**Hand-over note: visit to a robotics kit maker**

The customer designs learning kits and sells them to schools and hobbyists through dealers. They want a small camera on a motorised pan and tilt mount. You hold up a coloured object and press a button; the camera learns the colour and then turns to keep it in view, without help from the student's controller. They expect to sell 3,000 a year.

What they need:

- It stands loose on a desk and must not tip, even looking sideways and down.
- It ships assembled in the dealers' carton, 100 x 100 x 90 mm high inside. It weighs under 80 g without cables, to stay in a cheap postal band.
- It pans through at least 160 degrees and tilts at least 40 degrees up and 40 down.
- It follows a ball rolled past at 1 m/s, 250 mm away.
- Slack in the tilt drive may cost no more than 3 degrees of aim.
- It runs on 5 V from a 1 A USB port, or on a 6 to 10 V battery pack.
- It connects through mini-B USB and a 2 x 5 pin port at 2.54 mm pitch. Dealers already stock M12 x 0.5 board lenses, and it must take those.
- Use is indoors, by children. The USB socket should survive 4 kV contact discharge to IEC 61000-4-2.
- Classrooms stall and wear out drives. A teacher must be able to fit a dealer's spare with hand tools.

The works cost should stay under 45 dollars, with little spent on tooling.

They assemble circuit boards and do light assembly themselves. Nearby suppliers cover turning, moulding, pressings, die casting, laser cutting, springs and wire, milling, rubber and sheet metal.

# The design

**1. Turn the rolling ball into speed and torque**

A ball at 1 m/s, 250 mm away, moves at 1 / 0.25 = 4 rad/s, or 230 degrees a second. I allow 27 g for the camera. If all of it sat at the lens front, 47 mm from the tilt axis, it would need 0.27 N x 47 mm = 0.013 N m. That is little. The load that sizes the parts is a child holding the camera until a motor stalls.

**2. Buy two micro servos**

A 9 g hobby servo has motor, gears, position feedback and driver in one case. It gives 0.15 N m stalled, 0.05 steady and 500 degrees a second. Standard-size servos weigh about 40 g each, so two would use the whole 80 g. Separate gearmotors would need encoders, drivers and mounts, which the cost aim doesn't allow, and dealers don't stock them as spares.

**3. Keep the tilt axis low, to fit the carton**

The pan servo hangs shaft down through a body plate and drives a horn on the base directly. Its top is 35.1 mm above the desk.

- *Tilt servo lying on top of it, driving the board's lower edge:* the shaft is 5.8 mm higher still, and the teach button's tip is 51.6 mm above the hinge. That makes 92.5 mm with the camera level, too high for the carton. Packed tilted it would fit, but the camera would still hang on the servo's plain bearing.
- *Tilt servo beside the hinge:* it is 31.4 mm from its back to its horn's face, so it reaches 49 mm to one side. The camera would also hang on the servo's plain bearing.
- *Chosen:* the tilt servo stands on end behind the pan servo and works through a pushrod. The hinge lies 22.2 mm above the desk and the button's tip at 73.8 mm.

The tilt axis is 18.5 mm ahead of the pan axis. At 45 degrees up, the board's back then clears the pan servo's edge by about 5 mm. With the axis at 11 mm they would touch.

**4. A pushrod that survives a stall**

The rod joins a 10 mm horn to an eye 11 mm above the tilt axis, 34 mm between centres. For 45 degrees of tilt each way the horn swings 54 degrees forward and 49 back. It turns 0.96 to 1.39 degrees per degree of tilt, which leaves at least 0.14 N m stalled and 360 degrees a second.

At 45 degrees up the rod meets the horn at 36 degrees, so a stall puts 0.15 N m / (10 mm x sin 36°) = 26 N on it. Spring wire of 0.9 mm buckles at π²EI/L² = 52 N. Bending at its sideways step is the tighter limit: I estimate 1,280 MPa against about 1,500, for a single stall. Wire of 0.8 mm would see 1.4 times as much, and the horn's hole is only 1.0 mm.

**5. Take the slack out of the tilt**

A plain Z-bend needs a loose hole. Here a curved hook of 4.5 mm radius fills the horn's hole to 0.03 mm and still swings in. The eye has 0.05 mm on a shoulder screw, which can be done up tight while the eye turns. The hinge bushings add 0.08 mm. With sideways float I estimate 0.24 mm in all. The rod's lever on the camera is shortest at 45 degrees down, 7.4 mm, and gives 0.24 / 7.4 = 1.9 degrees.

**6. One angle bracket, five places**

Two brackets stand on the plate, two carry the board between them and one holds the rod's eye. All have the same 1.6 mm steel form, so one die makes 15,000 a year. Only the second hole differs: tapped in three, reamed for a nylon bushing in two. Long 4-40 screws, fixed in the outer brackets, serve as the hinge's axles. Turned pins would run more smoothly but would be one more piece to make.

**7. A plate and a base without tooling**

Both are laser-cut acrylic, for the sake of the cost aim; moulds for two flat pieces wouldn't pay at 3,000 a year.

- The body plate is 3 mm thick. Its window holds the pan servo with 0.1 mm a side and takes its torque, 0.15 N m / 22.7 mm = 7 N. The tilt servo has one ear in a slot and two cable ties over it. A stall tries to lift one edge with 26 N x 10 mm / 11.6 mm = 22 N, against ties rated at 80 N.
- The base is a disc, 1.5 mm thick and 49 mm in radius, about the most that the carton takes. Twelve feet stand 44.5 mm from the pan axis, and the lines between them pass it at 43 mm. With all 27 g of the camera at the lens front, 65 mm out at full downward tilt, the centre of mass lies 27 x 65 / 77 = 23 mm out.
- A press on the teach button asks for more. With the camera 45 degrees up, the line of the press meets the desk 45 mm out. A base with a radius of 42.8 mm in front and only 28.7 behind, on four feet, would be 7 g lighter. But with the camera facing fully left that line passes 20 mm outside its feet, and the button's 1.6 N tips with 1.6 N x cos 45° x 20 mm = 23 N mm against the weight's 12. On the disc the line passes at most 2 mm outside. A firm press of 5 N then tips with 7 N mm. The weight, within 5 mm of the pan axis, holds against it with 0.75 N x 38 mm = 28 N mm, which leaves room for the base's bending.

**8. Optics and supply on one board**

The 1.6 mm FR4 board carries sensor, processor and connectors. A black moulded holder keeps stray light off the sensor and takes the M12 lens; a small radial screw locks the focus.

The servos have a supply rail of their own. From a pack, a 2 A converter carries both stalled. From USB, a soft-starting switch limits them to 0.6 to 0.72 A, so a short stall can't pull down the processor. With the board's 0.2 A that makes 0.92 A at most; a limit of 0.84 A would overload the 1 A port. A servo stalled on USB gives up to a seventh less torque for it, which the camera's small load allows. A clamp beside the USB socket protects its data lines and supply against static.

**9. Leads that follow the tilt**

The pan servo's case turns with the plate, so no servo lead crosses the pan joint. Both leads hang from the board in an S with slack for the whole tilt, then run under a tie at the plate's edge. A second tie holds the spare length.

**Making**

- Base, body plate: laser-cut black acrylic.
- Brackets: stamped DC01 steel, tapped or reamed, tumbled, zinc plated.
- Pushrod: bent 301 spring wire, tumbled to blunt its ends.
- Lens holder: moulded black polycarbonate, then drilled and tapped.
- Camera board: etched, placed and reflowed; the power header and switch are soldered afterwards.
- Bought: servos, horns, lens, sensor, connectors, switch, bushings, screws, feet, ties.

**Assembly**

1. Screw the round horn to the base; stick on the feet.
2. Stand the tilt servo in its slot. Fit its horn pointing down at mid-travel, then tie the servo down.
3. Drop in the pan servo and screw it from below. Add the two upright brackets.
4. Build the camera: board, holder, lens, hinge brackets with bushings.
5. Set the camera between the uprights, fit the axle screws, plug in the servos and tie the leads.
6. With the pan servo held at mid-travel and the camera facing forward, press the head onto the base's horn and fit the horn screw through the base.
7. Screw the rod's eye to its bracket, swing the hook into the horn and screw the bracket to the board.

To change a servo, reverse these steps as far as needed, with a screwdriver, cutters and new ties.

**Check against the brief**

- Carton: met. Parked level it is 98 mm across and 74 mm high.
- Mass under 80 g: not shown, as the estimate of 77 g leaves only 3 g. The full disc uses up much of what was free; to be weighed, and the disc cut out between its feet if it is over.
- Travel: met with no cables plugged in, 180 degrees of pan and 45 each way in tilt. Room for a ribbon plug and a USB cable behind the board at full upward tilt is to be tested.
- Rolling ball: the speeds, 500 and 360 degrees a second unloaded, exceed 230. Tracking is to be tested.
- Tipping: met standing still, and for a press of 5 N along the teach button. A harder or flatter press can still tip it, and any press can push it along the desk while the camera looks up. A 77 g mount can also skid if the pan servo starts hard, and a stiff USB cable can drag it. A hard tilt start can rock it, with 140 N mm against the weight's 0.75 N x (43 - 23) mm = 15 N mm, so the processor must ramp the tilt. All of this is to be tested.
- Slack: 1.9 degrees estimated for the linkage. The servo's own gear play adds to it, as does any shift of the tied servo in its slot; to be tested.
- Supply: not shown for normal running on USB, missed in a long stall. The USB fuse leaves both servos 0.75 - 0.2 = 0.55 A. Steady torque takes about 2 x 0.7 A / 3 = 0.47 A and idling adds to it, so their running current must be measured. One stalled servo and the board's own 0.2 A make up to 0.9 A, within the port's 1 A but above the 0.75 A that the resettable fuse holds, so a long stall may cut the supply; to be tested. The board's 0.2 A is to be measured. A pack goes on feeding a stalled servo, 0.7 A x 5 V = 3.5 W of heat in a child's reach. Before release the processor must be made to cut the servos' rail when a stall lasts; sensing and delay have to be worked out.
- Connectors and lens thread: met, with a mini-B socket, 2 x 5 pins at 2.54 mm and an M12 x 0.5 holder.
- Static: to be tested.
- Children: not shown. A stalled tilt drive can pinch a finger between board and pan servo with 0.15 N m x 1.39 / 18 mm = 12 N; whether that needs a guard must be settled.
- Spares with hand tools: met mechanically, for servos with the same case and 21-tooth spline. A new servo, pan or tilt, must be centred under power before it is joined to its horn. For that the board's software must offer teachers a centring mode.
- Cost: not costed. Hobby servos, laser-cut plates and the shared bracket die serve it. Quotes are needed for the parts, the die and the lens holder's mould.

Weak spots still open: the pan servo's shaft is the head's only bearing, so a hard knock goes into its plastic case. If knock tests crack it, a bearing ring must go between plate and base. The rod has little strength to spare at a stall. Its fatigue life under repeated stalls must be worked out; if that is too short, it needs thicker wire and a wider horn hole. The sensor's ball assignment must be confirmed with its maker before boards are ordered. The model doesn't have the cut-off for a lasting stall yet, and its ball assignment is the unconfirmed one.

design.py (build123d, millimetres) builds the pieces and their assembly, and ends with product, the parts list, where each made piece names the folder of its shop programs. Its other words: bodies: what moves as one, the first standing still; joins: how the copies of a body hold; joints: a tree, each at 0 in the pose drawn; after: joints that move first; holds_by: the pair that keeps a setting, or hand, or load; flexible: thin and springy; loops: pins that close a linkage; cables: drawn only; order: each copy with the way it comes from, and how far; show: about six seconds of the product at work; comes_out: pulls right out; in_place: wound, tied or threaded where it sits; yearly: how many are made in a year; spec: the ratings, loads, sizes and flows of such a product; turn: leaves its place by turning; drives: what moves each axis; tools: tool points with their payload. Part 1 of 2:

FILE: design.py
"""Colour-tracking camera on a pan/tilt mount: two micro servos, one direct and one through a pushrod."""
import math

from build123d import *


# Screws, 4-40 UNC pan head
SCREW_D, SCREW_PITCH = 2.84, 0.635
SCREW_HEAD_D, SCREW_HEAD_H = 5.4, 2.0
SCREW_LONG, SCREW_SHORT = 6.35, 4.0  # 1/4 and 5/32 inch
SCREW_CLEAR, SCREW_TAPER = 3.2, 1.3  # the taper is a thread-forming screw's
SHOULDER_D, SHOULDER_L, SHOULDER_THREAD_L = 3.17, 1.2, 2.8  # the eye's screw, shoulder 1/8 x 3/64 inch
# Small screws
M2, M2_PITCH = 2.0, 0.4
TAPPING_D, TAPPING_PILOT, TAPPING_CLEAR = 2.0, 1.6, 2.2
TAPPING_HEAD_D, TAPPING_HEAD_H, TAPPING_POINT = 3.8, 1.6, 1.6
BASE_SCREW_L, HOLDER_SCREW_L, HORN_SCREW_L = 5.0, 6.0, 5.0
HORN_SCREW_HEAD_D, HORN_SCREW_HEAD_H, HORN_SCREW_FLANGE_D, HORN_SCREW_FLANGE_H = 3.6, 1.6, 4.5, 0.6
LOCK_SCREW_L, LOCK_SCREW_HEAD_D, LOCK_SCREW_HEAD_H = 2.5, 3.5, 1.3

# Base: a disc about the pan axis
BASE_R, BASE_T = 49.0, 1.5  # the carton is 100 wide inside
BASE_CENTRE_HOLE = 5.5  # lets the horn screw through
BASE_SCREW_HOLE = 2.4
FOOT_D, FOOT_FLOOR_D, FOOT_H = 8.0, 6.7, 2.2
FOOT_R, FOOT_COUNT = 44.5, 12  # close together, against a press on the teach button
FOOT_MARK_D = 1.1  # locating holes for the feet

# Micro servo: z is the output's axis, z = 0 the ears' face on the gear side, the long end lies at -x
SERVO_L, SERVO_W, SERVO_AXIS = 22.7, 11.6, 6.1
SERVO_SHOULDER, SERVO_DEPTH, SERVO_EDGE_R = 2.5, 19.0, 0.6
SERVO_SEAMS, SEAM_W, SEAM_DEPTH = (-2.8, -15.5), 0.2, 0.15
EAR_SPAN, EAR_T, EAR_PITCH, EAR_HOLE, EAR_SLOT = 32.0, 2.0, 28.0, 2.3, 1.4
COLLAR_D, COLLAR_H, COLLAR_WALL = 11.4, 4.0, 0.8
RING_D, RING_H = 8.6, 1.0
IDLER_X, IDLER_COVER_D, IDLER_NUB_D = 6.4, 5.4, 2.4
SPLINE_D, SPLINE_ROOT_D, SPLINE_TEETH, SPLINE_H = 4.8, 4.4, 21, 3.4
OUTPUT_GEAR_D, OUTPUT_GEAR_ROOT_D, OUTPUT_GEAR_TEETH, OUTPUT_GEAR_H = 9.4, 8.5, 42, 2.8
OUTPUT_PLAY = 0.05
OUTPUT_THREAD_DEPTH = 5.0
COVER_SCREW_INSET, COVER_SCREW_D, COVER_SCREW_L = 1.4, 1.0, 18.0
COVER_SCREW_HEAD_D, COVER_SCREW_HEAD_H, COVER_SCREW_SINK = 2.0, 0.7, 0.3
OUTLET_Z, OUTLET_DEPTH = -17.4, 2.0  # where the lead leaves
WIRE = 1.2

# Horns: z = 0 is the outer face, the hub points to -z
HUB_D, HUB_H, HORN_T, HORN_WEB = 6.9, 4.6, 1.5, 1.5
HORN_POCKET_D, HORN_POCKET_H = 4.7, 0.6
HORN_HOLE_D = 1.0
ARM_HOLES, ARM_RADIUS, ARM_CLIPPED, ARM_TIP_W = (6.0, 8.0), 10.0, 11.8, 4.8
DISC_D, DISC_SCREW_R, DISC_HOLES = 21.0, 7.0, (5.0, 7.0, 9.0)

# Angle brackets: the long leg lies along x, the short leg along z, their outer faces meet on the y axis
BRACKET_W, BRACKET_T, BRACKET_BEND_R = 6.3, 1.6, 0.8
LONG_LEG, LONG_HOLE = 9.3, 6.1
SHORT_LEG, SHORT_HOLE = 8.6, 5.4
BUSH_D, BUSH_BORE, BUSH_FLANGE_D, BUSH_FLANGE_H = 4.4, 2.92, 5.8, 1.3  # stock shoulder bush for a 4-40 screw, bore 0.115 inch
BUSH_PRESS, BUSH_LEAD_IN = 0.03, 0.3
HINGE_END_PLAY = 0.1  # set in the brackets' screw holes; it also traps each bushing by its flange

# Body plate
PLATE_T, PLATE_REAR_R = 3.0, 29.0
TILT_X = 18.5  # tilt axis ahead of the pan axis
NOTCH_W = 31.2
NOTCH_X, NOTCH_R = 12.0, 1.5
WINDOW_PLAY = 0.1  # the window's walls locate the pan servo and take its torque, 7 N at stall
EAR_PLAY = 0.3
TILT_SERVO_X, TILT_SERVO_Y = -16.1, -9.5
SLOT_W, TIE_SLOT_L = 2.2, 3.2
SERVO_TIES_Y = (-4.0, 5.0)
NEAR_TIE_X = -0.5
FAR_TIE_X, FAR_TIE_Y = -14.0, 16.5
TIE_W, TIE_T, TIE_HEAD, TIE_HEAD_H = 2.5, 0.9, 4.4, 3.4
BUNDLE_W, BUNDLE_H = 4.0, 2.5  # two flat leads, one on the other

# Camera board: x to the right and y up as seen from the front, y = 0 at the hinge screws, z = 0 the back
BOARD_W, BOARD_H, BOARD_T = 53.3, 50.8, 1.6
TAB_W, TAB_H, TAB_BELOW, TAB_CORNER_R = 28.6, 6.4, 3.6, 0.5
HINGE_HOLE_X = 10.2
CORNER_HOLE_X, CORNER_HOLE_Y = 23.9, 44.2
ROD_HOLE_Y = 11.0
LENS_Y, HOLDER_SCREW_X = 37.1, 10.0
PITCH, PIN, PIN_HOLE = 2.54, 0.64, 1.0  # 0.1 inch headers
TEST_PADS_AT, TEST_PADS = (0.1, 4.4), 4
SENSOR_W, SENSOR_H, SENSOR_T = 5.4, 4.6, 0.9  # quarter-inch sensor
PIXELS_W, PIXELS_H = 3.9, 2.4

# Parts on the board's back
PORT_AT, PORT_W, PORT_L, PORT_H, PORT_WALL, PORT_FLOOR = (-17.7, 35.8), 8.9, 20.3, 10.1, 1.2, 3.5  # 2 x 5 box header
PORT_KEY_W, PORT_WINDOW_W, PORT_WINDOW_H = 4.5, 3.4, 7.3
PORT_RIBS, PORT_RIB_PITCH, PORT_RIB_W, PORT_RIB_H = 3, 7.6, 0.6, 0.1
PORT_ROWS, PORT_PIN_H, SERVO_WAYS = 5, 9.5, 3
SERVO_HEADER_AT, HEADER_BAR_H, HEADER_STANDOFF, HEADER_PIN_H = (-15.9, 14.0), 2.5, 0.8, 5.8
HEADER_FOOT_X, PORT_FOOT_X, TERMINAL_T = 3.7, 5.0, 0.4
PLUG_L, PLUG_W, PLUG_T = 14.0, 7.8, 2.5  # three-way servo plug
PLUG_LIP, CONTACT_W, CONTACT_L, CONTACT_GRIP, CRIMP_L = 0.8, 1.7, 10.0, 0.6, 3.0
PLUG_LATCH_FROM, PLUG_LATCH_L, PLUG_LATCH_W = 3.0, 5.0, 1.1
POWER_AT, POWER_PITCH = (-16.0, 6.4), 2.5
# JST EH header: its plug, EHR-2, stays within its outline and stands 8.1 off the board, clear of the hinge over the whole tilt
POWER_L, POWER_W, POWER_H, POWER_BELOW = 7.5, 3.8, 6.0, 1.6
POWER_WALL, POWER_FLOOR, POWER_KEY_W, POWER_KEY_DEPTH, POWER_PIN_H = 0.5, 1.6, 5.5, 1.5, 5.1
PIN_TAIL = 3.2
USB_AT, USB_H, USB_SHELL_T = (21.5, 30.0), 8.8, 0.4
USB_MOUTH_L, USB_MOUTH_W, USB_MOUTH_DEPTH = 6.9, 3.1, 6.0  # USB mini-B receptacle
USB_PEG_X, USB_PEG_Y, USB_PEG_HOLE = 1.85, 3.0, 1.0
SWITCH_AT, SWITCH_PIN_PITCH, SWITCH_LEG_PITCH, SWITCH_LEG_DROP, SWITCH_LEG_HOLE = (13.3, 44.9), 4.5, 7.0, 2.5, 1.3
SWITCH_W, SWITCH_DEPTH, SWITCH_TOP, SWITCH_H, SWITCH_AXIS = 6.6, 6.9, 2.3, 3.6, 3.8
BUTTON_D, BUTTON_TIP_D, BUTTON_H, BUTTON_TRAVEL = 3.4, 3.0, 4.4, 0.25

# Lens holder and M12 x 0.5 lens: z = 0 is the board's front
MOUNT_D, MOUNT_PITCH = 12.0, 0.5
HOLDER_W, HOLDER_BOX_H, HOLDER_WALL, HOLDER_CORNER_R = 16.6, 8.1, 1.3, 1.0
HOLDER_TUBE_D, HOLDER_H = 14.4, 14.2
HOLDER_EAR_D, HOLDER_EAR_H = 4.4, 4.5
HOLDER_DRAFT, HOLDER_LEAD_IN = 1.0, 0.4
HOLDER_CORE_D = 11.4
LOCK_Z = 11.8
LENS_FRONT, LENS_RING_D, LENS_RING_H = 21.7, 14.0, 4.4
LENS_RIBS, LENS_RIB_R, LENS_RIB_DEPTH = 72, 0.5, 0.03
LENS_MOUTH_D, LENS_GLASS_D, LENS_MOUTH_H = 11.4, 9.4, 0.9
LENS_BACK, LENS_BORE, LENS_LIP = 5.6, 6.2, 0.4
LENS_STOP_D, LENS_STOP_T = 2.6, 1.0
LENS_GLASS_Z, LENS_GLASS_T, LENS_GLASS_CROWN = 19.2, 1.2, 0.8
LENS_ELEMENTS_Z, FILTER_Z, FILTER_T = (8.0, 11.5, 15.0), 6.0, 0.5

# Pushrod of spring wire: a stalled servo puts 15 to 26 N on it
ROD_D, ROD_L, ROD_BEND_R = 0.9, 34.0, 1.35
EYE_PLAY, EYE_SWEEP, EYE_NECK = 0.05, 305, 1.6
HOOK_R, HOOK_SWEEP = 4.5, 60  # the hook's curve fills the horn's hole to 0.03, and swings in without force

PAN_POSE, TILT_POSE = 3, 6
PAN_TRAVEL = 180
TILT_DOWN, TILT_UP = 45, 45
LOCK_UNDONE = 120  # frees the lens

# Places that follow from the sizes
SERVO_MID = SERVO_AXIS - SERVO_L / 2
COLLAR_TOP = SERVO_SHOULDER + COLLAR_H
SPLINE_TOP = COLLAR_TOP + RING_H + SPLINE_H
HORN_FACE = SPLINE_TOP + HORN_WEB
BASE_TOP = FOOT_H + BASE_T
PLATE_TOP = BASE_TOP + HORN_FACE
PLATE_UNDER = PLATE_TOP - PLATE_T
TILT_Z = PLATE_TOP + LONG_HOLE
TILT_SERVO_Z = PLATE_TOP + SERVO_L - SERVO_AXIS
HINGE_Y = HINGE_HOLE_X + LONG_HOLE
UPRIGHT_Y = HINGE_Y + BUSH_FLANGE_H + HINGE_END_PLAY
PLATE_W = 2 * (UPRIGHT_Y + SHORT_LEG)
NEAR_TIE_Y = BUNDLE_W / 2 - PLATE_W / 2
PLATE_FRONT = TILT_X + BRACKET_W / 2
PAN_SCREWS_Y = [-SERVO_MID + side * EAR_PITCH / 2 for side in (-1, 1)]
ROD_BRACKET_X = -CORNER_HOLE_X - SHORT_HOLE
EYE_R = (SHOULDER_D + EYE_PLAY + ROD_D) / 2
FEET = [(FOOT_R * math.cos(k * 2 * math.pi / FOOT_COUNT), FOOT_R * math.sin(k * 2 * math.pi / FOOT_COUNT)) for k in range(FOOT_COUNT)]
SCREW_HOLES = [(-HINGE_HOLE_X, 0), (HINGE_HOLE_X, 0), (-CORNER_HOLE_X, ROD_HOLE_Y)]
CORNER_HOLES = [(side * CORNER_HOLE_X, CORNER_HOLE_Y) for side in (-1, 1)]
HOLDER_HOLES = [(side * HOLDER_SCREW_X, LENS_Y) for side in (-1, 1)]
COVER_SCREWS = [(SERVO_MID + sx * (SERVO_L / 2 - COVER_SCREW_INSET), sy * (SERVO_W / 2 - COVER_SCREW_INSET)) for sx in (-1, 1) for sy in (-1, 1)]
LOW = (Align.CENTER, Align.CENTER, Align.MIN)
HIGH = (Align.CENTER, Align.CENTER, Align.MAX)


def frame(origin, x_dir, z_dir):
    return Plane(origin, x_dir, z_dir).location


BASE = Rot(0, 0, PAN_POSE)
PAN_SERVO = frame((0, 0, PLATE_TOP), (0, -1, 0), (0, 0, -1))
TILT_SERVO = frame((TILT_SERVO_X, TILT_SERVO_Y, TILT_SERVO_Z), (0, 0, 1), (0, -1, 0))
CAMERA = Pos(TILT_X, 0, TILT_Z) * Rot(0, -TILT_POSE, 0) * frame((SHORT_HOLE, 0, 0), (0, 1, 0), (1, 0, 0))
OPTICS = CAMERA * Pos(0, LENS_Y, BOARD_T)
EYE = (CAMERA * Pos(ROD_BRACKET_X + BRACKET_T + SHOULDER_L / 2, ROD_HOLE_Y, -LONG_HOLE)).position


def horn_angle(tilt):
    """The four-bar: the horn's angle forward of straight down when the board leans back by tilt."""
    eye = (Pos(TILT_X, 0, TILT_Z) * Rot(0, -tilt, 0) * Pos(SHORT_HOLE - LONG_HOLE, 0, ROD_HOLE_Y)).position
    ahead, below = eye.X - TILT_SERVO_X, TILT_SERVO_Z - eye.Z
    span = math.hypot(ahead, below)
    return math.degrees(math.atan2(ahead, below) - math.acos((ARM_RADIUS**2 + span**2 - ROD_L**2) / (2 * ARM_RADIUS * span)))


HORN_POSE = horn_angle(TILT_POSE)
TILT_OUTPUT = TILT_SERVO * Rot(0, 0, HORN_POSE)
PAN_OUTPUT = BASE * PAN_SERVO
CRANK = (TILT_OUTPUT * Pos(-ARM_RADIUS, 0, HORN_FACE - HORN_T / 2)).position
ROD = frame(EYE, (CRANK.X - EYE.X, 0, CRANK.Z - EYE.Z), (0, 1, 0))
# The hook leaves the horn's outer face at HOOK_EXIT degrees; its centre lies in the horn's middle plane, behind the hole
HOOK_EXIT = math.degrees(math.asin(HORN_T / 2 / HOOK_R))
HOOK_CENTRE = Vector(ROD_L + HOOK_R * (1 + math.cos(math.radians(HOOK_EXIT))) / 2, 0, CRANK.Y - EYE.Y)
ROD_TOWARD = Vector(1, 0, 0).rotate(Axis.Y, HOOK_SWEEP)
ROD_HEADING = ROD_TOWARD.rotate(Axis.Y, 90)
ROD_START = HOOK_CENTRE - ROD_TOWARD * HOOK_R


def rod_steps():
    """The pushrod from its tail to the end of its eye: (straight, roll about the wire, bend, radius)."""
    neck = math.asin(ROD_BEND_R / (EYE_R + ROD_BEND_R))
    knee = HOOK_CENTRE - Vector(HOOK_R + ROD_BEND_R, 0, 0).rotate(Axis.Y, -HOOK_EXIT)
    span = knee - Vector((EYE_R + ROD_BEND_R) * math.cos(neck) + EYE_NECK, 0, ROD_BEND_R)
    skew = math.degrees(math.atan2(span.Z, span.X))
    return [(0, 0, HOOK_SWEEP + HOOK_EXIT, HOOK_R), (0, 180, 90 + HOOK_EXIT - skew, ROD_BEND_R), (span.length, 0, skew, ROD_BEND_R),
            (EYE_NECK, 90, 90 - math.degrees(neck), ROD_BEND_R), (0, 180, EYE_SWEEP / 2, EYE_R), (0, 0, EYE_SWEEP / 2, EYE_R)]  # the eye takes two strokes


# Made pieces

def make_base():
    with BuildPart() as base:
        with BuildSketch():
            Circle(BASE_R)
        extrude(amount=BASE_T)
        Hole(BASE_CENTRE_HOLE / 2)
        with PolarLocations(DISC_SCREW_R, 2):
            Hole(BASE_SCREW_HOLE / 2)
        with Locations(*FEET):
            Hole(FOOT_MARK_D / 2)
    return base.part


def tie_slots(half):
    """Middles of the two slots for a strap whose inner faces lie half to each side of its middle."""
    return [side * (half + SLOT_W / 2) for side in (-1, 1)]


def make_body_plate():
    with BuildPart() as plate:
        with BuildSketch() as outline:
            Circle(PLATE_REAR_R)
            Rectangle(PLATE_FRONT, PLATE_W, align=(Align.MIN, Align.CENTER))
            with Locations((PLATE_FRONT, 0)):
                Rectangle(PLATE_FRONT + PLATE_REAR_R + 1, PLATE_W, align=(Align.MAX, Align.CENTER), mode=Mode.INTERSECT)
            with Locations((NOTCH_X, 0)):  # room for the board's tab
                Rectangle(PLATE_FRONT, NOTCH_W, align=(Align.MIN, Align.CENTER), mode=Mode.SUBTRACT)
            fillet(outline.vertices().filter_by_position(Axis.X, NOTCH_X - 0.1, NOTCH_X + 0.1), NOTCH_R)
        extrude(amount=PLATE_T)
        with BuildSketch():
            with Locations((0, -SERVO_MID)):  # the pan servo's window, open to its two screws
                Rectangle(SERVO_W + 2 * WINDOW_PLAY, SERVO_L + 2 * WINDOW_PLAY)
                SlotCenterToCenter(EAR_PITCH, SCREW_CLEAR, rotation=90)
            with Locations((TILT_SERVO_X, TILT_SERVO_Y + EAR_T / 2)):  # the tilt servo's lower ear
                Rectangle(SERVO_W + EAR_PLAY, EAR_T + EAR_PLAY)
            with Locations(*[(TILT_SERVO_X + x, y) for x in tie_slots(SERVO_W / 2) for y in SERVO_TIES_Y]):
                Rectangle(SLOT_W, TIE_SLOT_L)
            with Locations((NEAR_TIE_X, NEAR_TIE_Y + tie_slots(BUNDLE_W / 2)[1]), *[(FAR_TIE_X, FAR_TIE_Y + y) for y in tie_slots(BUNDLE_W / 2)]):
                Rectangle(TIE_SLOT_L, SLOT_W)
        extrude(amount=PLATE_T, mode=Mode.SUBTRACT)
        with Locations(*[(TILT_X, side * (UPRIGHT_Y + SHORT_HOLE)) for side in (-1, 1)]):
            Hole(SCREW_CLEAR / 2)
    return plate.part


def angle_bracket(short_leg_hole):
    with BuildPart() as bracket:
        with BuildSketch(Plane.XZ) as section:
            Polygon((0, 0), (LONG_LEG, 0), (LONG_LEG, BRACKET_T), (BRACKET_T, BRACKET_T), (BRACKET_T, SHORT_LEG), (0, SHORT_LEG), align=None)
            fillet(section.vertices().sort_by_distance((BRACKET_T, BRACKET_T))[0], BRACKET_BEND_R)
            fillet(section.vertices().sort_by_distance((0, 0))[0], BRACKET_BEND_R + BRACKET_T)
        extrude(amount=BRACKET_W / 2, both=True)
        with Locations((LONG_HOLE, 0, BRACKET_T)):
            Hole(SCREW_D / 2, BRACKET_T)
        with Locations(Plane.YZ.offset(BRACKET_T) * Pos(0, SHORT_HOLE)):
            Hole(short_leg_hole / 2, BRACKET_T)
    return bracket.part


def make_tapped_bracket():
    return angle_bracket(SCREW_D)


def make_hinge_bracket():
    return angle_bracket(BUSH_D)


def make_pushrod():
    point, heading, toward = ROD_START, ROD_HEADING, ROD_TOWARD
    with BuildPart() as rod:
        with BuildLine():
            for straight, roll, bend, radius in rod_steps():
                if straight:
                    point = Line(point, point + heading * straight) @ 1
                toward = toward.rotate(Axis((0, 0, 0), heading), roll)
                about, centre = Axis((0, 0, 0), heading.cross(toward)), point + toward * radius
                point = ThreePointArc(*[centre - toward.rotate(about, bend * part) * radius for part in (0, 0.5, 1)]) @ 1
                heading, toward = heading.rotate(about, bend), toward.rotate(about, bend)
        with BuildSketch(Plane(ROD_START, z_dir=ROD_HEADING)):
            Circle(ROD_D / 2)
        sweep()
    return rod.part


def make_camera_board():
    with BuildPart() as board:
        with BuildSketch() as outline:
            with Locations((0, TAB_H - TAB_BELOW)):
                Rectangle(BOARD_W, BOARD_H - TAB_H, align=(Align.CENTER, Align.MIN))
                Rectangle(TAB_W, TAB_H, align=(Align.CENTER, Align.MAX))
            fillet([v for v in outline.vertices() if abs(v.X) < BOARD_W / 2 - 1 and v.Y > 0], TAB_CORNER_R)
        extrude(amount=BOARD_T)
        with Locations(*SCREW_HOLES, *CORNER_HOLES):
            Hole(SCREW_CLEAR / 2)
        with Locations(*HOLDER_HOLES):
            Hole(TAPPING_CLEAR / 2)
        with Locations(*[(TEST_PADS_AT[0] - k * PITCH, TEST_PADS_AT[1]) for k in range(TEST_PADS)]):
            Hole(PIN_HOLE / 2)
        with Locations(POWER_AT), GridLocations(POWER_PITCH, 0, 2, 1):
            Hole(PIN_HOLE / 2)
        with Locations(SWITCH_AT), GridLocations(SWITCH_PIN_PITCH, 0, 2, 1):
            Hole(PIN_HOLE / 2)
        with Locations((SWITCH_AT[0], SWITCH_AT[1] - SWITCH_LEG_DROP)), GridLocations(SWITCH_LEG_PITCH, 0, 2, 1):
            Hole(SWITCH_LEG_HOLE / 2)
        with Locations((USB_AT[0] + USB_PEG_X, USB_AT[1])), GridLocations(0, 2 * USB_PEG_Y, 1, 2):
            Hole(USB_PEG_HOLE / 2)
    return board.part


def lens_holder_moulding():
    """The holder before its two threads are cut."""
    with BuildPart() as holder:
        with BuildSketch():
            RectangleRounded(HOLDER_W, HOLDER_W, HOLDER_CORNER_R)
        extrude(amount=HOLDER_BOX_H, taper=HOLDER_DRAFT)
        fillet(holder.edges().group_by(Axis.Z)[-1], HOLDER_LEAD_IN)
        with BuildSketch(Plane.XY.offset(HOLDER_BOX_H)):
            Circle(HOLDER_TUBE_D / 2)
        extrude(amount=HOLDER_H - HOLDER_BOX_H, taper=HOLDER_DRAFT / 2)
        with BuildSketch():
            SlotCenterToCenter(2 * HOLDER_SCREW_X, HOLDER_EAR_D)
        extrude(amount=HOLDER_EAR_H, taper=HOLDER_DRAFT)
        with BuildPart(mode=Mode.SUBTRACT) as room:  # the sensor's dark room
            with BuildSketch():
                RectangleRounded(HOLDER_W - 2 * HOLDER_WALL, HOLDER_W - 2 * HOLDER_WALL, HOLDER_CORNER_R)
            extrude(amount=HOLDER_BOX_H - HOLDER_WALL, taper=HOLDER_DRAFT)
            fillet(room.edges().group_by(Axis.Z)[-1], HOLDER_LEAD_IN)
        with GridLocations(2 * HOLDER_SCREW_X, 0, 2, 1):
            Hole(TAPPING_PILOT / 2)
        with BuildSketch():  # the cored bore
            Circle(HOLDER_CORE_D / 2)
        extrude(amount=HOLDER_H, taper=HOLDER_DRAFT / 2, mode=Mode.SUBTRACT)
    return holder.part


def make_lens_holder():
    with BuildPart() as holder:
        add(lens_holder_moulding())
        with Locations((0, 0, HOLDER_H)):
            CounterSinkHole(MOUNT_D / 2, (MOUNT_D + HOLDER_LEAD_IN) / 2, HOLDER_H, 90)
        with Locations(frame((0, HOLDER_TUBE_D / 2, LOCK_Z), (1, 0, 0), (0, 1, 0))):
            Hole(M2 / 2, HOLDER_TUBE_D / 4)
    return holder.part


# Bought: servos and their horns

def toothed(tip_d, root_d, teeth):
    with BuildSketch(mode=Mode.PRIVATE) as wheel:
        corners = [(r, (k + part) * 2 * math.pi / teeth) for k in range(teeth)
                   for r, part in ((root_d / 2, -0.35), (tip_d / 2, -0.15), (tip_d / 2, 0.15), (root_d / 2, 0.35))]
        Polygon(*[(r * math.cos(a), r * math.sin(a)) for r, a in corners], align=None)
    return wheel.sketch


def make_servo_case():
    with BuildPart() as case:
        with BuildSketch(Plane.XY.offset(-SERVO_DEPTH)), Locations((SERVO_MID, 0)):
            RectangleRounded(SERVO_L, SERVO_W, SERVO_EDGE_R)
        extrude(amount=SERVO_DEPTH + SERVO_SHOULDER)
        fillet(case.edges().group_by(Axis.Z)[0] + case.edges().group_by(Axis.Z)[-1], SERVO_EDGE_R / 2)
        for z in SERVO_SEAMS:  # between gear cap, middle and bottom cover
            with BuildSketch(Plane.XY.offset(z)), Locations((SERVO_MID, 0)):
                Rectangle(SERVO_L + 1, SERVO_W + 1)
                RectangleRounded(SERVO_L - 2 * SEAM_DEPTH, SERVO_W - 2 * SEAM_DEPTH, SERVO_EDGE_R, mode=Mode.SUBTRACT)
            extrude(amount=SEAM_W, mode=Mode.SUBTRACT)
        with BuildSketch(), Locations((SERVO_MID, 0)):  # ears
            RectangleRounded(EAR_SPAN, SERVO_W, 2 * SERVO_EDGE_R)
            with GridLocations(EAR_PITCH, 0, 2, 1):
                Circle(EAR_HOLE / 2, mode=Mode.SUBTRACT)
            with GridLocations(EAR_SPAN, 0, 2, 1):
                Rectangle(EAR_SPAN - EAR_PITCH, EAR_SLOT, mode=Mode.SUBTRACT)
        extrude(amount=-EAR_T)
        with BuildSketch(Plane.XY.offset(SERVO_SHOULDER / 2)):  # covers of the output gear and the idler
            Circle(COLLAR_D / 2)
            SlotCenterPoint((-IDLER_X / 2, 0), (0, 0), IDLER_COVER_D)
        extrude(amount=COLLAR_TOP - SERVO_SHOULDER / 2)
        chamfer(case.edges().group_by(Axis.Z)[-1], SERVO_EDGE_R / 2)
        with BuildSketch(Plane.XY.offset(COLLAR_TOP)):
            Circle(RING_D / 2)
            with Locations((-IDLER_X, 0)):
                Circle(IDLER_NUB_D / 2)
        extrude(amount=RING_H)
        chamfer(case.edges().group_by(Axis.Z)[-1], SERVO_EDGE_R / 2)
        with Locations((0, 0, COLLAR_TOP - COLLAR_WALL)):  # the output gear's room and the shaft's bore
            Cylinder(COLLAR_D / 2 - COLLAR_WALL, OUTPUT_GEAR_H + 2 * OUTPUT_PLAY, align=HIGH, mode=Mode.SUBTRACT)
            Cylinder(SPLINE_D / 2 + OUTPUT_PLAY, COLLAR_WALL + RING_H, align=LOW, mode=Mode.SUBTRACT)
        with Locations(*[Pos(x, y, -SERVO_DEPTH) * Rot(180, 0, 0) for x, y in COVER_SCREWS]):
            CounterBoreHole(COVER_SCREW_D / 2, COVER_SCREW_HEAD_D / 2 + 0.05, COVER_SCREW_SINK, COVER_SCREW_L + 1)
        with Locations((SERVO_AXIS, 0, OUTLET_Z)):
            Box(2 * OUTLET_DEPTH, 3 * WIRE + 0.4, WIRE + 0.4, mode=Mode.SUBTRACT)
    return case.part


def make_servo_output():
    gear_top = COLLAR_TOP - COLLAR_WALL - OUTPUT_PLAY
    with BuildPart() as output:
        with BuildSketch(Plane.XY.offset(gear_top)):
            add(toothed(OUTPUT_GEAR_D, OUTPUT_GEAR_ROOT_D, OUTPUT_GEAR_TEETH))
        extrude(amount=-OUTPUT_GEAR_H)
        with Locations((0, 0, gear_top)):
            Cylinder(SPLINE_D / 2, SPLINE_TOP - SPLINE_H - gear_top, align=LOW)
        with BuildSketch(Plane.XY.offset(SPLINE_TOP)):
            add(toothed(SPLINE_D, SPLINE_ROOT_D, SPLINE_TEETH))
        extrude(amount=-SPLINE_H)
        with Locations((0, 0, SPLINE_TOP)):
            Hole(M2 / 2, OUTPUT_THREAD_DEPTH)
    return output.part


def horn(plate):
    """A servo horn: the given plate on a hub with the 21-tooth spline."""
    with BuildPart() as part:
        extrude(plate, amount=-HORN_T)
        Cylinder(HUB_D / 2, HUB_H, align=HIGH)
        with BuildSketch(Plane.XY.offset(-HORN_WEB)):
            add(toothed(SPLINE_D, SPLINE_ROOT_D, SPLINE_TEETH))
        extrude(amount=-HUB_H, mode=Mode.SUBTRACT)
        CounterBoreHole(TAPPING_CLEAR / 2, HORN_POCKET_D / 2, HORN_POCKET_H, HUB_H)
    return part.part


def make_arm_horn():
    with BuildSketch() as arm:  # clipped through the hole beyond the pushrod's
        Polygon((0, HUB_D / 2 - 0.3), (-ARM_CLIPPED, ARM_TIP_W / 2), (-ARM_CLIPPED, -ARM_TIP_W / 2), (0, 0.3 - HUB_D / 2), align=None)
        with Locations(*[(-r, 0) for r in (*ARM_HOLES, ARM_RADIUS, ARM_CLIPPED)]):
            Circle(HORN_HOLE_D / 2, mode=Mode.SUBTRACT)
    return horn(arm.sketch)


def make_round_horn():
    with BuildSketch() as disc:
        Circle(DISC_D / 2)
        with PolarLocations(DISC_SCREW_R, 2, 90):
            Circle(TAPPING_PILOT / 2, mode=Mode.SUBTRACT)
        for r in DISC_HOLES:
            with PolarLocations(r, 2):
                Circle(HORN_HOLE_D / 2, mode=Mode.SUBTRACT)
    return horn(disc.sketch)


# Bought: screws, bushings, feet and ties

def pan_screw(d, length, head_d, head_h, point=0.0, taper=0.0):
    """Cross-recessed pan head screw; point: the length of a tapping screw's tip; taper: that of a thread-forming screw's lead."""
    tip = [(0.1 * d, -length), (d / 2, point - length)] if point else [(0.38 * d, -length), (d / 2, (taper or 0.1 * d) - length)]
    with BuildPart() as screw:
        with BuildSketch(Plane.XZ):
            with BuildLine():
                Polyline((head_d / 4, head_h), (0, head_h), (0, -length), *tip, (d / 2, 0), (head_d / 2, 0), (head_d / 2, head_h / 2))
                RadiusArc((head_d / 2, head_h / 2), (head_d / 4, head_h), -0.4 * head_d)
            make_face()
        revolve(axis=Axis.Z)
        for plane in (Plane.XZ, Plane.YZ):
            with BuildSketch(plane):
                Polygon((0.3 * head_d, head_h), (-0.3 * head_d, head_h), (-0.1 * head_d, 0.25 * head_h), (0.1 * head_d, 0.25 * head_h), align=None)
            extrude(amount=0.065 * head_d, both=True, mode=Mode.SUBTRACT)
        with Locations((0, 0, head_h)):  # the cone between the recess's wings
            Cone(0.08 * head_d, 0.2 * head_d, 0.7 * head_h, align=HIGH, mode=Mode.SUBTRACT)
    return screw.part


def make_long_screw():
    return pan_screw(SCREW_D, SCREW_LONG, SCREW_HEAD_D, SCREW_HEAD_H)


def make_short_screw():
    return pan_screw(SCREW_D, SCREW_SHORT, SCREW_HEAD_D, SCREW_HEAD_H)


def make_servo_screw():
    return pan_screw(SCREW_D, SCREW_LONG, SCREW_HEAD_D, SCREW_HEAD_H, taper=SCREW_TAPER)


def make_eye_screw():
    with BuildPart() as screw:
        add(pan_screw(SCREW_D, SHOULDER_L + SHOULDER_THREAD_L, SCREW_HEAD_D, SCREW_HEAD_H))
        Cylinder(SHOULDER_D / 2, SHOULDER_L, align=HIGH)
    return screw.part


def make_horn_screw():
    with BuildPart() as screw:
        add(pan_screw(M2, HORN_SCREW_L, HORN_SCREW_HEAD_D, HORN_SCREW_HEAD_H))
        with BuildSketch():
            Circle(HORN_SCREW_FLANGE_D / 2)
            Circle(M2 / 2, mode=Mode.SUBTRACT)
        extrude(amount=HORN_SCREW_FLANGE_H)
    return screw.part


def make_lock_screw():
    return pan_screw(M2, LOCK_SCREW_L, LOCK_SCREW_HEAD_D, LOCK_SCREW_HEAD_H)


def make_servo_cover_screw():
    return pan_screw(COVER_SCREW_D, COVER_SCREW_L, COVER_SCREW_HEAD_D, COVER_SCREW_HEAD_H)


def make_base_screw():
    return pan_screw(TAPPING_D, BASE_SCREW_L, TAPPING_HEAD_D, TAPPING_HEAD_H, TAPPING_POINT)


def make_holder_screw():
    return pan_screw(TAPPING_D, HOLDER_SCREW_L, TAPPING_HEAD_D, TAPPING_HEAD_H, TAPPING_POINT)


def make_bushing():
    with BuildPart() as bushing:
        Cylinder((BUSH_D + BUSH_PRESS) / 2, BRACKET_T, align=LOW)
        chamfer(bushing.edges().sort_by(Axis.Z)[-1], BUSH_LEAD_IN)
        Cylinder(BUSH_FLANGE_D / 2, BUSH_FLANGE_H, align=HIGH)
        with Locations((0, 0, -BUSH_FLANGE_H)):
            Cylinder(BUSH_BORE / 2, BUSH_FLANGE_H + BRACKET_T, align=LOW, mode=Mode.SUBTRACT)
        chamfer(bushing.edges().filter_by(GeomType.CIRCLE).group_by(Axis.Z)[0].sort_by(SortBy.RADIUS)[0], BUSH_LEAD_IN)
    return bushing.part


def make_foot():
    with BuildPart() as foot:
        Cone(FOOT_FLOOR_D / 2, FOOT_D / 2, FOOT_H, align=HIGH)
        fillet(foot.edges().sort_by(Axis.Z)[0], FOOT_H / 4)
    return foot.part


def cable_tie(width, height, crowns):
    """A tie drawn tight in the xz plane round the body plate and what stands height above it; its head lies under the plate."""
    with BuildPart() as tie:
        with BuildSketch(Plane.XZ) as loop:
            for grow, mode in ((TIE_T, Mode.ADD), (0, Mode.SUBTRACT)):
                with BuildSketch(mode=Mode.PRIVATE) as side:
                    with Locations((0, (height - PLATE_T) / 2)):
                        Rectangle(width + 2 * grow, height + PLATE_T + 2 * grow)
                    for way, crown in zip((-1, 1), crowns):
                        fillet(side.vertices().sort_by_distance((way * width, height))[0], crown + grow)
                    if grow:
                        fillet(side.vertices().group_by(Axis.Y)[0], grow)
                add(side.sketch, mode=mode)
        extrude(amount=TIE_W / 2, both=True)
        with BuildSketch(Plane.XY.offset(-PLATE_T)), Locations((-(width + TIE_T) / 2, 0)):
            RectangleRounded(TIE_HEAD, TIE_HEAD, TIE_T)
        extrude(amount=-TIE_HEAD_H)
        with Locations((-(width + TIE_T) / 2, 0, -PLATE_T - TIE_HEAD_H)):  # the tail, cut off in its slot
            Box(2 * TIE_T, TIE_W + 0.4, TIE_HEAD_H / 2, align=LOW, mode=Mode.SUBTRACT)
            Box(TIE_T, TIE_W, TIE_HEAD_H / 2, align=LOW)
    return tie.part


def make_servo_tie():
    return cable_tie(SERVO_W, SERVO_L, (SERVO_EDGE_R, SERVO_EDGE_R))


def make_lead_tie():
    return cable_tie(BUNDLE_W, BUNDLE_H, (WIRE, WIRE))


# Bought: lens and sensor

def make_lens_barrel():
    ring, glasses = LENS_FRONT - LENS_RING_H, (make_lens_front_glass(), make_lens_inner_glass(), make_lens_filter())
    with BuildPart() as barrel:
        with Locations((0, 0, LENS_FRONT)):
            Cylinder(LENS_RING_D / 2, LENS_RING_H, align=HIGH)
        chamfer(barrel.edges().filter_by(GeomType.CIRCLE), 0.3)
        with BuildSketch(Plane.XY.offset(ring)):  # the fine ribs of the focus ring
            with PolarLocations(LENS_RING_D / 2 + LENS_RIB_R - LENS_RIB_DEPTH, LENS_RIBS):
                Circle(LENS_RIB_R)
        extrude(amount=LENS_RING_H, mode=Mode.SUBTRACT)
        with Locations((0, 0, LENS_BACK)):
            Cylinder(MOUNT_D / 2, ring - LENS_BACK, align=LOW)
        with BuildSketch(Plane.XZ):  # the turns of the thread that stand out of the holder, as rings
            turns = int((ring - HOLDER_H) / MOUNT_PITCH) - 1
            with Locations(*[(MOUNT_D / 2, HOLDER_H + (k + 0.5) * MOUNT_PITCH) for k in range(turns)]):
                RegularPolygon(0.4 * MOUNT_PITCH, 4)
        revolve(axis=Axis.Z, mode=Mode.SUBTRACT)
        with BuildSketch(Plane.XZ):  # bore, stop and mouth
            Polygon((0, LENS_BACK), (LENS_BORE / 2, LENS_BACK), (LENS_BORE / 2, LENS_GLASS_Z - LENS_STOP_T), (LENS_STOP_D / 2, LENS_GLASS_Z - LENS_STOP_T),
                    (LENS_STOP_D / 2, LENS_GLASS_Z), (LENS_GLASS_D / 2, LENS_GLASS_Z), (LENS_GLASS_D / 2, LENS_FRONT - LENS_MOUTH_H),
                    (LENS_MOUTH_D / 2, LENS_FRONT), (0, LENS_FRONT), align=None)
        revolve(axis=Axis.Z, mode=Mode.SUBTRACT)
        for heights, element in zip(([LENS_GLASS_Z], LENS_ELEMENTS_Z, [FILTER_Z]), glasses):  # their seats
            with Locations(*[(0, 0, z) for z in heights]):
                add(element, mode=Mode.SUBTRACT)
    return barrel.part


def glass(d, thickness, crown):
    with BuildPart() as element:
        with BuildSketch(Plane.XZ):
            with BuildLine():
                Polyline((0, thickness + crown), (0, 0), (d / 2, 0), (d / 2, thickness))
                TangentArc((0, thickness + crown), (d / 2, thickness), tangent=(1, 0))
            make_face()
        revolve(axis=Axis.Z)
    return element.part


def make_lens_front_glass():
    return glass(LENS_GLASS_D + 2 * LENS_LIP, LENS_GLASS_T, LENS_GLASS_CROWN)


def make_lens_inner_glass():
    return glass(LENS_BORE + 2 * LENS_LIP, LENS_GLASS_T, LENS_GLASS_CROWN)


def make_lens_filter():
    with BuildPart() as infrared_filter:
        Cylinder(LENS_BORE / 2 + LENS_LIP, FILTER_T, align=LOW)
    return infrared_filter.part


def make_image_sensor():
    with BuildPart() as sensor:
        Box(SENSOR_W, SENSOR_H, SENSOR_T, align=LOW)
        with Locations((0, 0, SENSOR_T)):
            Box(PIXELS_W, PIXELS_H, 0.05, align=HIGH, mode=Mode.SUBTRACT)
    return sensor.part


# Bought: what is soldered to the board's back; z = 0 lies on the board

def pin_places(rows):
    """Two columns of pins, each with its foot turned outward."""
    return [Rot(0, 0, turn) * Pos(PITCH / 2, (row - (rows - 1) / 2) * PITCH) for turn in (0, 180) for row in range(rows)]


def surface_pin(height, foot):
    """A square pin whose foot is bent outward onto its pad."""
    with BuildPart() as pin:
        Box(PIN, PIN, height, align=LOW)
        chamfer(pin.edges().group_by(Axis.Z)[-1], PIN / 4)
        Box(foot - PITCH / 2, PIN, TERMINAL_T, align=(Align.MIN, Align.CENTER, Align.MIN))
    return pin.part


def make_port_pin():
    return surface_pin(PORT_PIN_H, PORT_FOOT_X)


def make_servo_pin():
    return surface_pin(HEADER_STANDOFF + HEADER_BAR_H + HEADER_PIN_H, HEADER_FOOT_X)


def make_power_pin():
    with BuildPart() as pin:
        with Locations((0, 0, -PIN_TAIL)):
            Box(PIN, PIN, PIN_TAIL + POWER_PIN_H, align=LOW)
        chamfer(pin.edges().group_by(Axis.Z)[-1], PIN / 4)
    return pin.part


def make_port_header():
    with BuildPart() as port:
        with Locations((0, 0, TERMINAL_T)):
            Box(PORT_W, PORT_L, PORT_H - TERMINAL_T, align=LOW)
        with Locations((PORT_W / 2, 0, TERMINAL_T)), GridLocations(0, PORT_RIB_PITCH, 1, PORT_RIBS):
            Box(2 * PORT_RIB_H, PORT_RIB_W, PORT_H - TERMINAL_T, align=LOW)
        with Locations((0, 0, PORT_FLOOR)):
            Box(PORT_W - 2 * PORT_WALL, PORT_L - 2 * PORT_WALL, PORT_H, align=LOW, mode=Mode.SUBTRACT)
        with Locations((-PORT_W / 2, 0, PORT_FLOOR)):  # keyway for the ribbon cable's plug
            Box(3 * PORT_WALL, PORT_KEY_W, PORT_H, align=LOW, mode=Mode.SUBTRACT)
        with GridLocations(0, PORT_L, 1, 2):
            Box(PORT_WINDOW_W, 2 * PORT_WALL + 0.2, PORT_WINDOW_H, align=LOW, mode=Mode.SUBTRACT)
        with Locations(*pin_places(PORT_ROWS)):
            Box(PIN, PIN, PORT_H, align=LOW, mode=Mode.SUBTRACT)
    return port.part


def make_servo_header():
    with BuildPart() as header:
        with BuildSketch(Plane.XY.offset(HEADER_STANDOFF)):
            Rectangle(2 * PITCH, SERVO_WAYS * PITCH)
            with Locations(*pin_places(SERVO_WAYS)):
                Rectangle(PIN, PIN, mode=Mode.SUBTRACT)
        extrude(amount=HEADER_BAR_H)
    return header.part


def make_servo_plug():
    with BuildPart() as plug:
        Box(PLUG_T, PLUG_W, PLUG_L, align=LOW)
        chamfer(plug.edges().filter_by(Axis.Z).group_by(Axis.X)[0], 0.4)  # keyed edges
        with GridLocations(0, PITCH, 1, SERVO_WAYS):
            Box(PIN_HOLE, PIN_HOLE, PLUG_LIP, align=LOW, mode=Mode.SUBTRACT)
        with Locations((0, 0, PLUG_LIP)), GridLocations(0, PITCH, 1, SERVO_WAYS):  # a chamber for each contact and its wire
            Box(CONTACT_W, CONTACT_W, PLUG_L, align=LOW, mode=Mode.SUBTRACT)
        with Locations((PLUG_T / 2, 0, PLUG_LATCH_FROM)), GridLocations(0, PITCH, 1, SERVO_WAYS):  # a window and a latch for each contact
            Box(PLUG_T - CONTACT_W, CONTACT_W, PLUG_LATCH_L, align=LOW, mode=Mode.SUBTRACT)
        with Locations((PLUG_T / 2, 0, PLUG_LATCH_FROM + PLUG_LATCH_L)), GridLocations(0, PITCH, 1, SERVO_WAYS):
            Box((PLUG_T - CONTACT_W) / 2, PLUG_LATCH_W, PLUG_LATCH_L / 2, align=(Align.MAX, Align.CENTER, Align.MAX))
    return plug.part


def make_plug_contact():
    with BuildPart() as contact:
        Box(CONTACT_W, CONTACT_W, CONTACT_L, align=LOW)
        Box(CONTACT_GRIP, CONTACT_GRIP, HEADER_PIN_H, align=LOW, mode=Mode.SUBTRACT)
        with Locations((0, 0, CONTACT_L)):
            Hole(WIRE / 2, CRIMP_L)
    return contact.part


def make_power_header():
    from_below = (Align.CENTER, Align.MIN, Align.MIN)
    with BuildPart() as header:
        with Locations((0, -POWER_BELOW)):
            Box(POWER_L, POWER_W, POWER_H, align=from_below)
        with Locations((0, POWER_WALL - POWER_BELOW, POWER_FLOOR)):  # the plug's pocket; the narrower, open side keys it
            Box(POWER_L - 2 * POWER_WALL, POWER_W - POWER_WALL - POWER_KEY_DEPTH, POWER_H, align=from_below, mode=Mode.SUBTRACT)
            Box(POWER_KEY_W, POWER_W, POWER_H, align=from_below, mode=Mode.SUBTRACT)
        with GridLocations(POWER_PITCH, 0, 2, 1):
            Box(PIN, PIN, POWER_FLOOR, align=LOW, mode=Mode.SUBTRACT)
    return header.part


def make_usb_socket():  # shell, insulator and five contacts as one solid
    def mouth(grow):
        length, width = USB_MOUTH_L / 2 + grow, USB_MOUTH_W / 2 + grow
        side = [(width, length), (0, length), (-0.6, length - 0.5), (-width, length - 0.5)]
        return side + [(x, -y) for x, y in reversed(side)]

    with BuildPart() as socket:
        with BuildSketch():
            Polygon(*mouth(USB_SHELL_T), align=None)
        extrude(amount=USB_H)
        with BuildSketch(Plane.XY.offset(USB_H)):
            Polygon(*mouth(0), align=None)
            with Locations((0.4, 0)):  # the tongue with the five contacts
                Rectangle(1.0, USB_MOUTH_L - 2, mode=Mode.SUBTRACT)
        extrude(amount=-USB_MOUTH_DEPTH, mode=Mode.SUBTRACT)
        Box(USB_MOUTH_W - 1, USB_MOUTH_L + 4, USB_SHELL_T, align=LOW)  # solder tabs
        with Locations((-USB_PEG_X, 0, USB_SHELL_T)), GridLocations(0, 2 * USB_PEG_Y, 1, 2):
            Cylinder(USB_PEG_HOLE / 2 - 0.1, BOARD_T, align=HIGH)
    return socket.part


SWITCH_FACE = frame((0, SWITCH_TOP, SWITCH_AXIS), (1, 0, 0), (0, 1, 0))


def make_switch_body():  # frame, housing and pins as one solid
    with BuildPart() as switch:
        with Locations((0, SWITCH_TOP - SWITCH_H / 2, 0)):
            Box(SWITCH_W, SWITCH_H, SWITCH_DEPTH, align=LOW)
        with Locations(SWITCH_FACE):
            with GridLocations(SWITCH_PIN_PITCH, SWITCH_PIN_PITCH, 2, 2):  # staked studs
                Cylinder(0.5, 0.3, align=LOW)
            Cylinder(BUTTON_D / 2 + 0.05, 1.0, align=HIGH, mode=Mode.SUBTRACT)
        with Locations((0, 0, -PIN_TAIL)), GridLocations(SWITCH_PIN_PITCH, 0, 2, 1):
            Box(0.7, 0.3, PIN_TAIL, align=LOW)
        with GridLocations(SWITCH_LEG_PITCH, 0, 2, 1):  # side plates and their legs
            with Locations((0, SWITCH_TOP, 0)):
                Box(SWITCH_LEG_PITCH - SWITCH_W, SWITCH_TOP + SWITCH_LEG_DROP + 0.5, SWITCH_DEPTH - 1, align=(Align.CENTER, Align.MAX, Align.MIN))
            with Locations((0, -SWITCH_LEG_DROP, -PIN_TAIL)):
                Box(SWITCH_LEG_PITCH - SWITCH_W, 1.0, PIN_TAIL, align=LOW)
    return switch.part


def make_switch_button():
    with BuildPart() as button:
        Cone(BUTTON_D / 2, BUTTON_TIP_D / 2, BUTTON_H, align=LOW)
        fillet(button.edges().sort_by(Axis.Z)[-1], 0.3)
        Cylinder(BUTTON_D / 2, 1.0 - BUTTON_TRAVEL, align=HIGH)
    return button.part


def on_back(at, height=0.0):
    return CAMERA * Pos(*at, -height) * Rot(0, 180, 0)

PLUGS = [on_back((SERVO_HEADER_AT[0] + side * PITCH / 2, SERVO_HEADER_AT[1]), HEADER_STANDOFF + HEADER_BAR_H) for side in (-1, 1)]
BODY_BRACKETS = [frame((TILT_X, side * UPRIGHT_Y, PLATE_TOP), (0, 0, 1), (0, side, 0)) for side in (-1, 1)]
HINGE_BRACKETS = [CAMERA * frame((side * HINGE_Y, 0, 0), (-side, 0, 0), (0, 0, -1)) for side in (-1, 1)]
ROD_BRACKET = CAMERA * frame((ROD_BRACKET_X, ROD_HOLE_Y, 0), (0, 0, -1), (1, 0, 0))
UNDER = Rot(180, 0, 0)

if __name__ == "__main__":
    servo_case, servo_output, cover_screw = make_servo_case(), make_servo_output(), make_servo_cover_screw()
    long_screw, short_screw, horn_screw = make_long_screw(), make_short_screw(), make_horn_screw()
    base_screw, holder_screw, servo_screw, foot = make_base_screw(), make_holder_screw(), make_servo_screw(), make_foot()
    tapped_bracket, hinge_bracket, bushing = make_tapped_bracket(), make_hinge_bracket(), make_bushing()
    servo_tie, lead_tie, servo_plug, inner_glass = make_servo_tie(), make_lead_tie(), make_servo_plug(), make_lens_inner_glass()
    port_pin, servo_pin, power_pin, plug_contact = make_port_pin(), make_servo_pin(), make_power_pin(), make_plug_contact()
    assembly = Compound(children=[
        BASE * Pos(0, 0, FOOT_H) * make_base(),  # Base-1
        *[BASE * Pos(x, y, FOOT_H) * foot for x, y in FEET],  # Foot
        PAN_OUTPUT * Pos(0, 0, HORN_FACE) * make_round_horn(),  # Round horn-1
        *[BASE * Pos(side * DISC_SCREW_R, 0, FOOT_H) * UNDER * base_screw for side in (-1, 1)],  # Base screw
        Pos(0, 0, PLATE_UNDER) * make_body_plate(),  # Body plate-1
        *[servo * servo_case for servo in (PAN_SERVO, TILT_SERVO)],  # Servo case
        *[output * servo_output for output in (PAN_OUTPUT, TILT_OUTPUT)],  # Servo output
        *[servo * Pos(x, y, COVER_SCREW_SINK - SERVO_DEPTH) * UNDER * cover_screw for servo in (PAN_SERVO, TILT_SERVO) for x, y in COVER_SCREWS],  # Servo cover screw
        *[output * Pos(0, 0, HORN_FACE - HORN_POCKET_H) * horn_screw for output in (PAN_OUTPUT, TILT_OUTPUT)],  # Horn screw
        TILT_OUTPUT * Pos(0, 0, HORN_FACE) * make_arm_horn(),  # Arm horn-1
        *[Pos(0, y, PLATE_UNDER) * UNDER * servo_screw for y in PAN_SCREWS_Y],  # Servo screw
        *[Pos(TILT_SERVO_X, y, PLATE_TOP) * servo_tie for y in SERVO_TIES_Y],  # Servo tie
        Pos(NEAR_TIE_X, NEAR_TIE_Y, PLATE_TOP) * Rot(0, 0, -90) * lead_tie,  # Lead tie-1
        Pos(FAR_TIE_X, FAR_TIE_Y, PLATE_TOP) * Rot(0, 0, 90) * lead_tie,  # Lead tie-2
        *[place * tapped_bracket for place in (*BODY_BRACKETS, ROD_BRACKET)],  # Tapped bracket
        *[Pos(TILT_X, side * (UPRIGHT_Y + SHORT_HOLE), PLATE_UNDER) * UNDER * long_screw for side in (-1, 1)],  # Long screw
        *[place * Pos(LONG_HOLE, 0, BRACKET_T) * long_screw for place in BODY_BRACKETS],  # Long screw
        *[place * hinge_bracket for place in HINGE_BRACKETS],  # Hinge bracket
        *[place * Pos(0, 0, SHORT_HOLE) * Rot(0, 90, 0) * bushing for place in HINGE_BRACKETS],  # Bushing
        CAMERA * make_camera_board(),  # Camera board-1
        *[CAMERA * Pos(x, y, BOARD_T) * short_screw for x, y in SCREW_HOLES],  # Short screw
        ROD_BRACKET * Pos(LONG_HOLE, 0, BRACKET_T + SHOULDER_L) * make_eye_screw(),  # Eye screw-1
        ROD * make_pushrod(),  # Pushrod-1
        OPTICS * make_image_sensor(),  # Image sensor-1
        OPTICS * make_lens_holder(),  # Lens holder-1
        *[on_back(at) * holder_screw for at in HOLDER_HOLES],  # Holder screw
        OPTICS * make_lens_barrel(),  # Lens barrel-1
        OPTICS * Pos(0, 0, LENS_GLASS_Z) * make_lens_front_glass(),  # Lens front glass-1
        *[OPTICS * Pos(0, 0, z) * inner_glass for z in LENS_ELEMENTS_Z],  # Lens inner glass
        OPTICS * Pos(0, 0, FILTER_Z) * make_lens_filter(),  # Lens filter-1
        OPTICS * Pos(0, MOUNT_D / 2 + LOCK_SCREW_L, LOCK_Z) * Rot(-90, 0, 0) * make_lock_screw(),  # Lock screw-1
        on_back(PORT_AT) * make_port_header(),  # Port header-1
        *[on_back(PORT_AT) * place * port_pin for place in pin_places(PORT_ROWS)],  # Port pin
        on_back(SERVO_HEADER_AT) * make_servo_header(),  # Servo header-1
        *[on_back(SERVO_HEADER_AT) * place * servo_pin for place in pin_places(SERVO_WAYS)],  # Servo pin
        *[place * servo_plug for place in PLUGS],  # Servo plug
        *[place * Pos(0, way * turn * PITCH, PLUG_LIP) * plug_contact for place, turn in zip(PLUGS, (1, -1)) for way in (-1, 0, 1)],  # Plug contact
        on_back(POWER_AT) * make_power_header(),  # Power header-1
        *[on_back(POWER_AT) * Pos(side * POWER_PITCH / 2, 0) * power_pin for side in (-1, 1)],  # Power pin
        on_back(USB_AT) * make_usb_socket(),  # USB socket-1
        on_back(SWITCH_AT) * make_switch_body(),  # Switch body-1
        on_back(SWITCH_AT) * SWITCH_FACE * make_switch_button(),  # Switch button-1
    ])

#PRODUCT

def copies(name, *numbers):
    return [f"{name}-{n}" for n in numbers]


def thread(male, d, pitch, start, end):
    return {"male": male, "d": d, "pitch": pitch, "from": list(start), "to": list(end)}


def screw(name, d, pitch, length, grams, finish="zinc steel"):
    return {"bought": name, "material": "steel", "finish": finish, "grams": grams, "threads": [thread(True, d, pitch, (0, 0, 0), (0, 0, -length))]}


SERVO = "hobby servo micro 9 g, 4.8 V 0.7 A, nylon gears 320:1, potentiometer feedback, 0.15 N m"
LENS = "board lens M12 x 0.5, f 2.8 mm, with infrared filter"
SWITCH = "tactile switch 6 x 6, angled, 1.6 N"
PLUG = "servo plug, three-way, 2.54 mm, 3 A, crimped to the servo's lead"
PORT, SERVO_HEADER = "box header 2x5, 2.54 mm, surface mount", "pin header 2x3, 2.54 mm, surface mount, 3 A"
POWER_HEADER = "keyed header JST B2B-EH-A, 1x2, 2.5 mm, 3 A"
LONG_LEG_THREAD = thread(False, SCREW_D, SCREW_PITCH, (LONG_HOLE, 0, 0), (LONG_HOLE, 0, BRACKET_T))
SHORT_LEG_THREAD = thread(False, SCREW_D, SCREW_PITCH, (0, 0, SHORT_HOLE), (BRACKET_T, 0, SHORT_HOLE))


def headings(route):
    """The places of a route and its way at each: the one that the row gives, or else between those to its neighbours."""
    places = [Vector(row[1]) for row in route]
    behind = [(b - a).normalized() for a, b in zip(places, places[1:])]
    return places, [(Vector(row[3]) if row[3:] else a + b).normalized() for row, a, b in zip(route, behind[:1] + behind, behind + behind[-1:])]


def layer(route, side):
    """One of two flat leads that lie on each other along a route."""
    return [(body, place + Vector(step).cross(way).normalized() * side * WIRE / 2, step, way) for (body, _, step, *_), place, way in zip(route, *headings(route))]


def lead(route):
    """The three wires of a flat servo lead. route: (body, the middle wire's place, the step from it to the yellow wire, perhaps its way)."""
    places, ways = headings(route)
    steps = [(step - way * step.dot(way)).normalized() * max(step.length, WIRE) for step, way in zip([Vector(row[2]) for row in route], ways)]
    return [{"d": WIRE, "finish": colour, "through": [[row[0], list(place + step * side), list(way)] for row, place, step, way in zip(route, places, steps, ways)]}
            for side, colour in ((-1, "#6e3b2e plastic"), (0, "#d3262c plastic"), (1, "#f59b23 plastic"))]


def from_plug(plug):
    up = CAMERA.y_axis.direction
    return [("camera", (plug * Pos(0, 0, PLUG_L * part)).position, up * PITCH, plug.z_axis.direction) for part in (0.65, 0.98)]


def to_outlet(servo, across):
    return [("body", (servo * Pos(SERVO_AXIS - depth, 0, OUTLET_Z)).position, across, -servo.x_axis.direction) for depth in (-0.3, OUTLET_DEPTH - 0.1)]


def over_plate(*rows, body="body"):
    return [(body, (x, y, PLATE_TOP + height), *rest) for x, y, height, *rest in rows]


# Both leads hang in an S with slack for the whole tilt. Its upper bend is wide and turns outward, so that it stays 1.8 above the plate at full upward tilt
# They pass the near tie, go round the tilt servo and pass the far tie. There they keep out of the sweep of a USB plug
UP, FLAT_NEAR, FLAT_FAR, REARWARD = (0, 0, 1), (0, 1, 0), (0, -1, 0), (-1, 0, 0)
BUNDLE = over_plate(
    (10.8, -22.0, 8.9, (-0.9, -0.1, -0.4), (0.4, 0.3, -0.9)), (11.5, -22.3, 4.6, (-1, 0.1, 0.1), (-0.1, -0.4, -0.9)), (5.3, -25.5, 1.6, FLAT_NEAR, (-1, 0, 0.2)),
    (NEAR_TIE_X, NEAR_TIE_Y, BUNDLE_H / 2, FLAT_NEAR, REARWARD), (-5.0, -24.3, 1.6, (0, 0.9, 0.3)), (-11.0, -23.4, 2.0, (0.1, 0.7, 0.7)),
    (-17.0, -20.8, 2.1, (0.3, 0.4, 0.8)), (-23.4, -13.8, 3.0, UP), (-25.0, -3.0, 3.0, UP), (-24.8, 8.0, 2.2, UP), (-22.4, 13.8, 2.0, (0.5, -0.4, 0.7)),
    (-18.0, 16.3, 1.5, (0.1, -1, 0.2)), (FAR_TIE_X, FAR_TIE_Y, BUNDLE_H / 2, FLAT_FAR), (-11.0, 16.3, 1.5, FLAT_FAR))
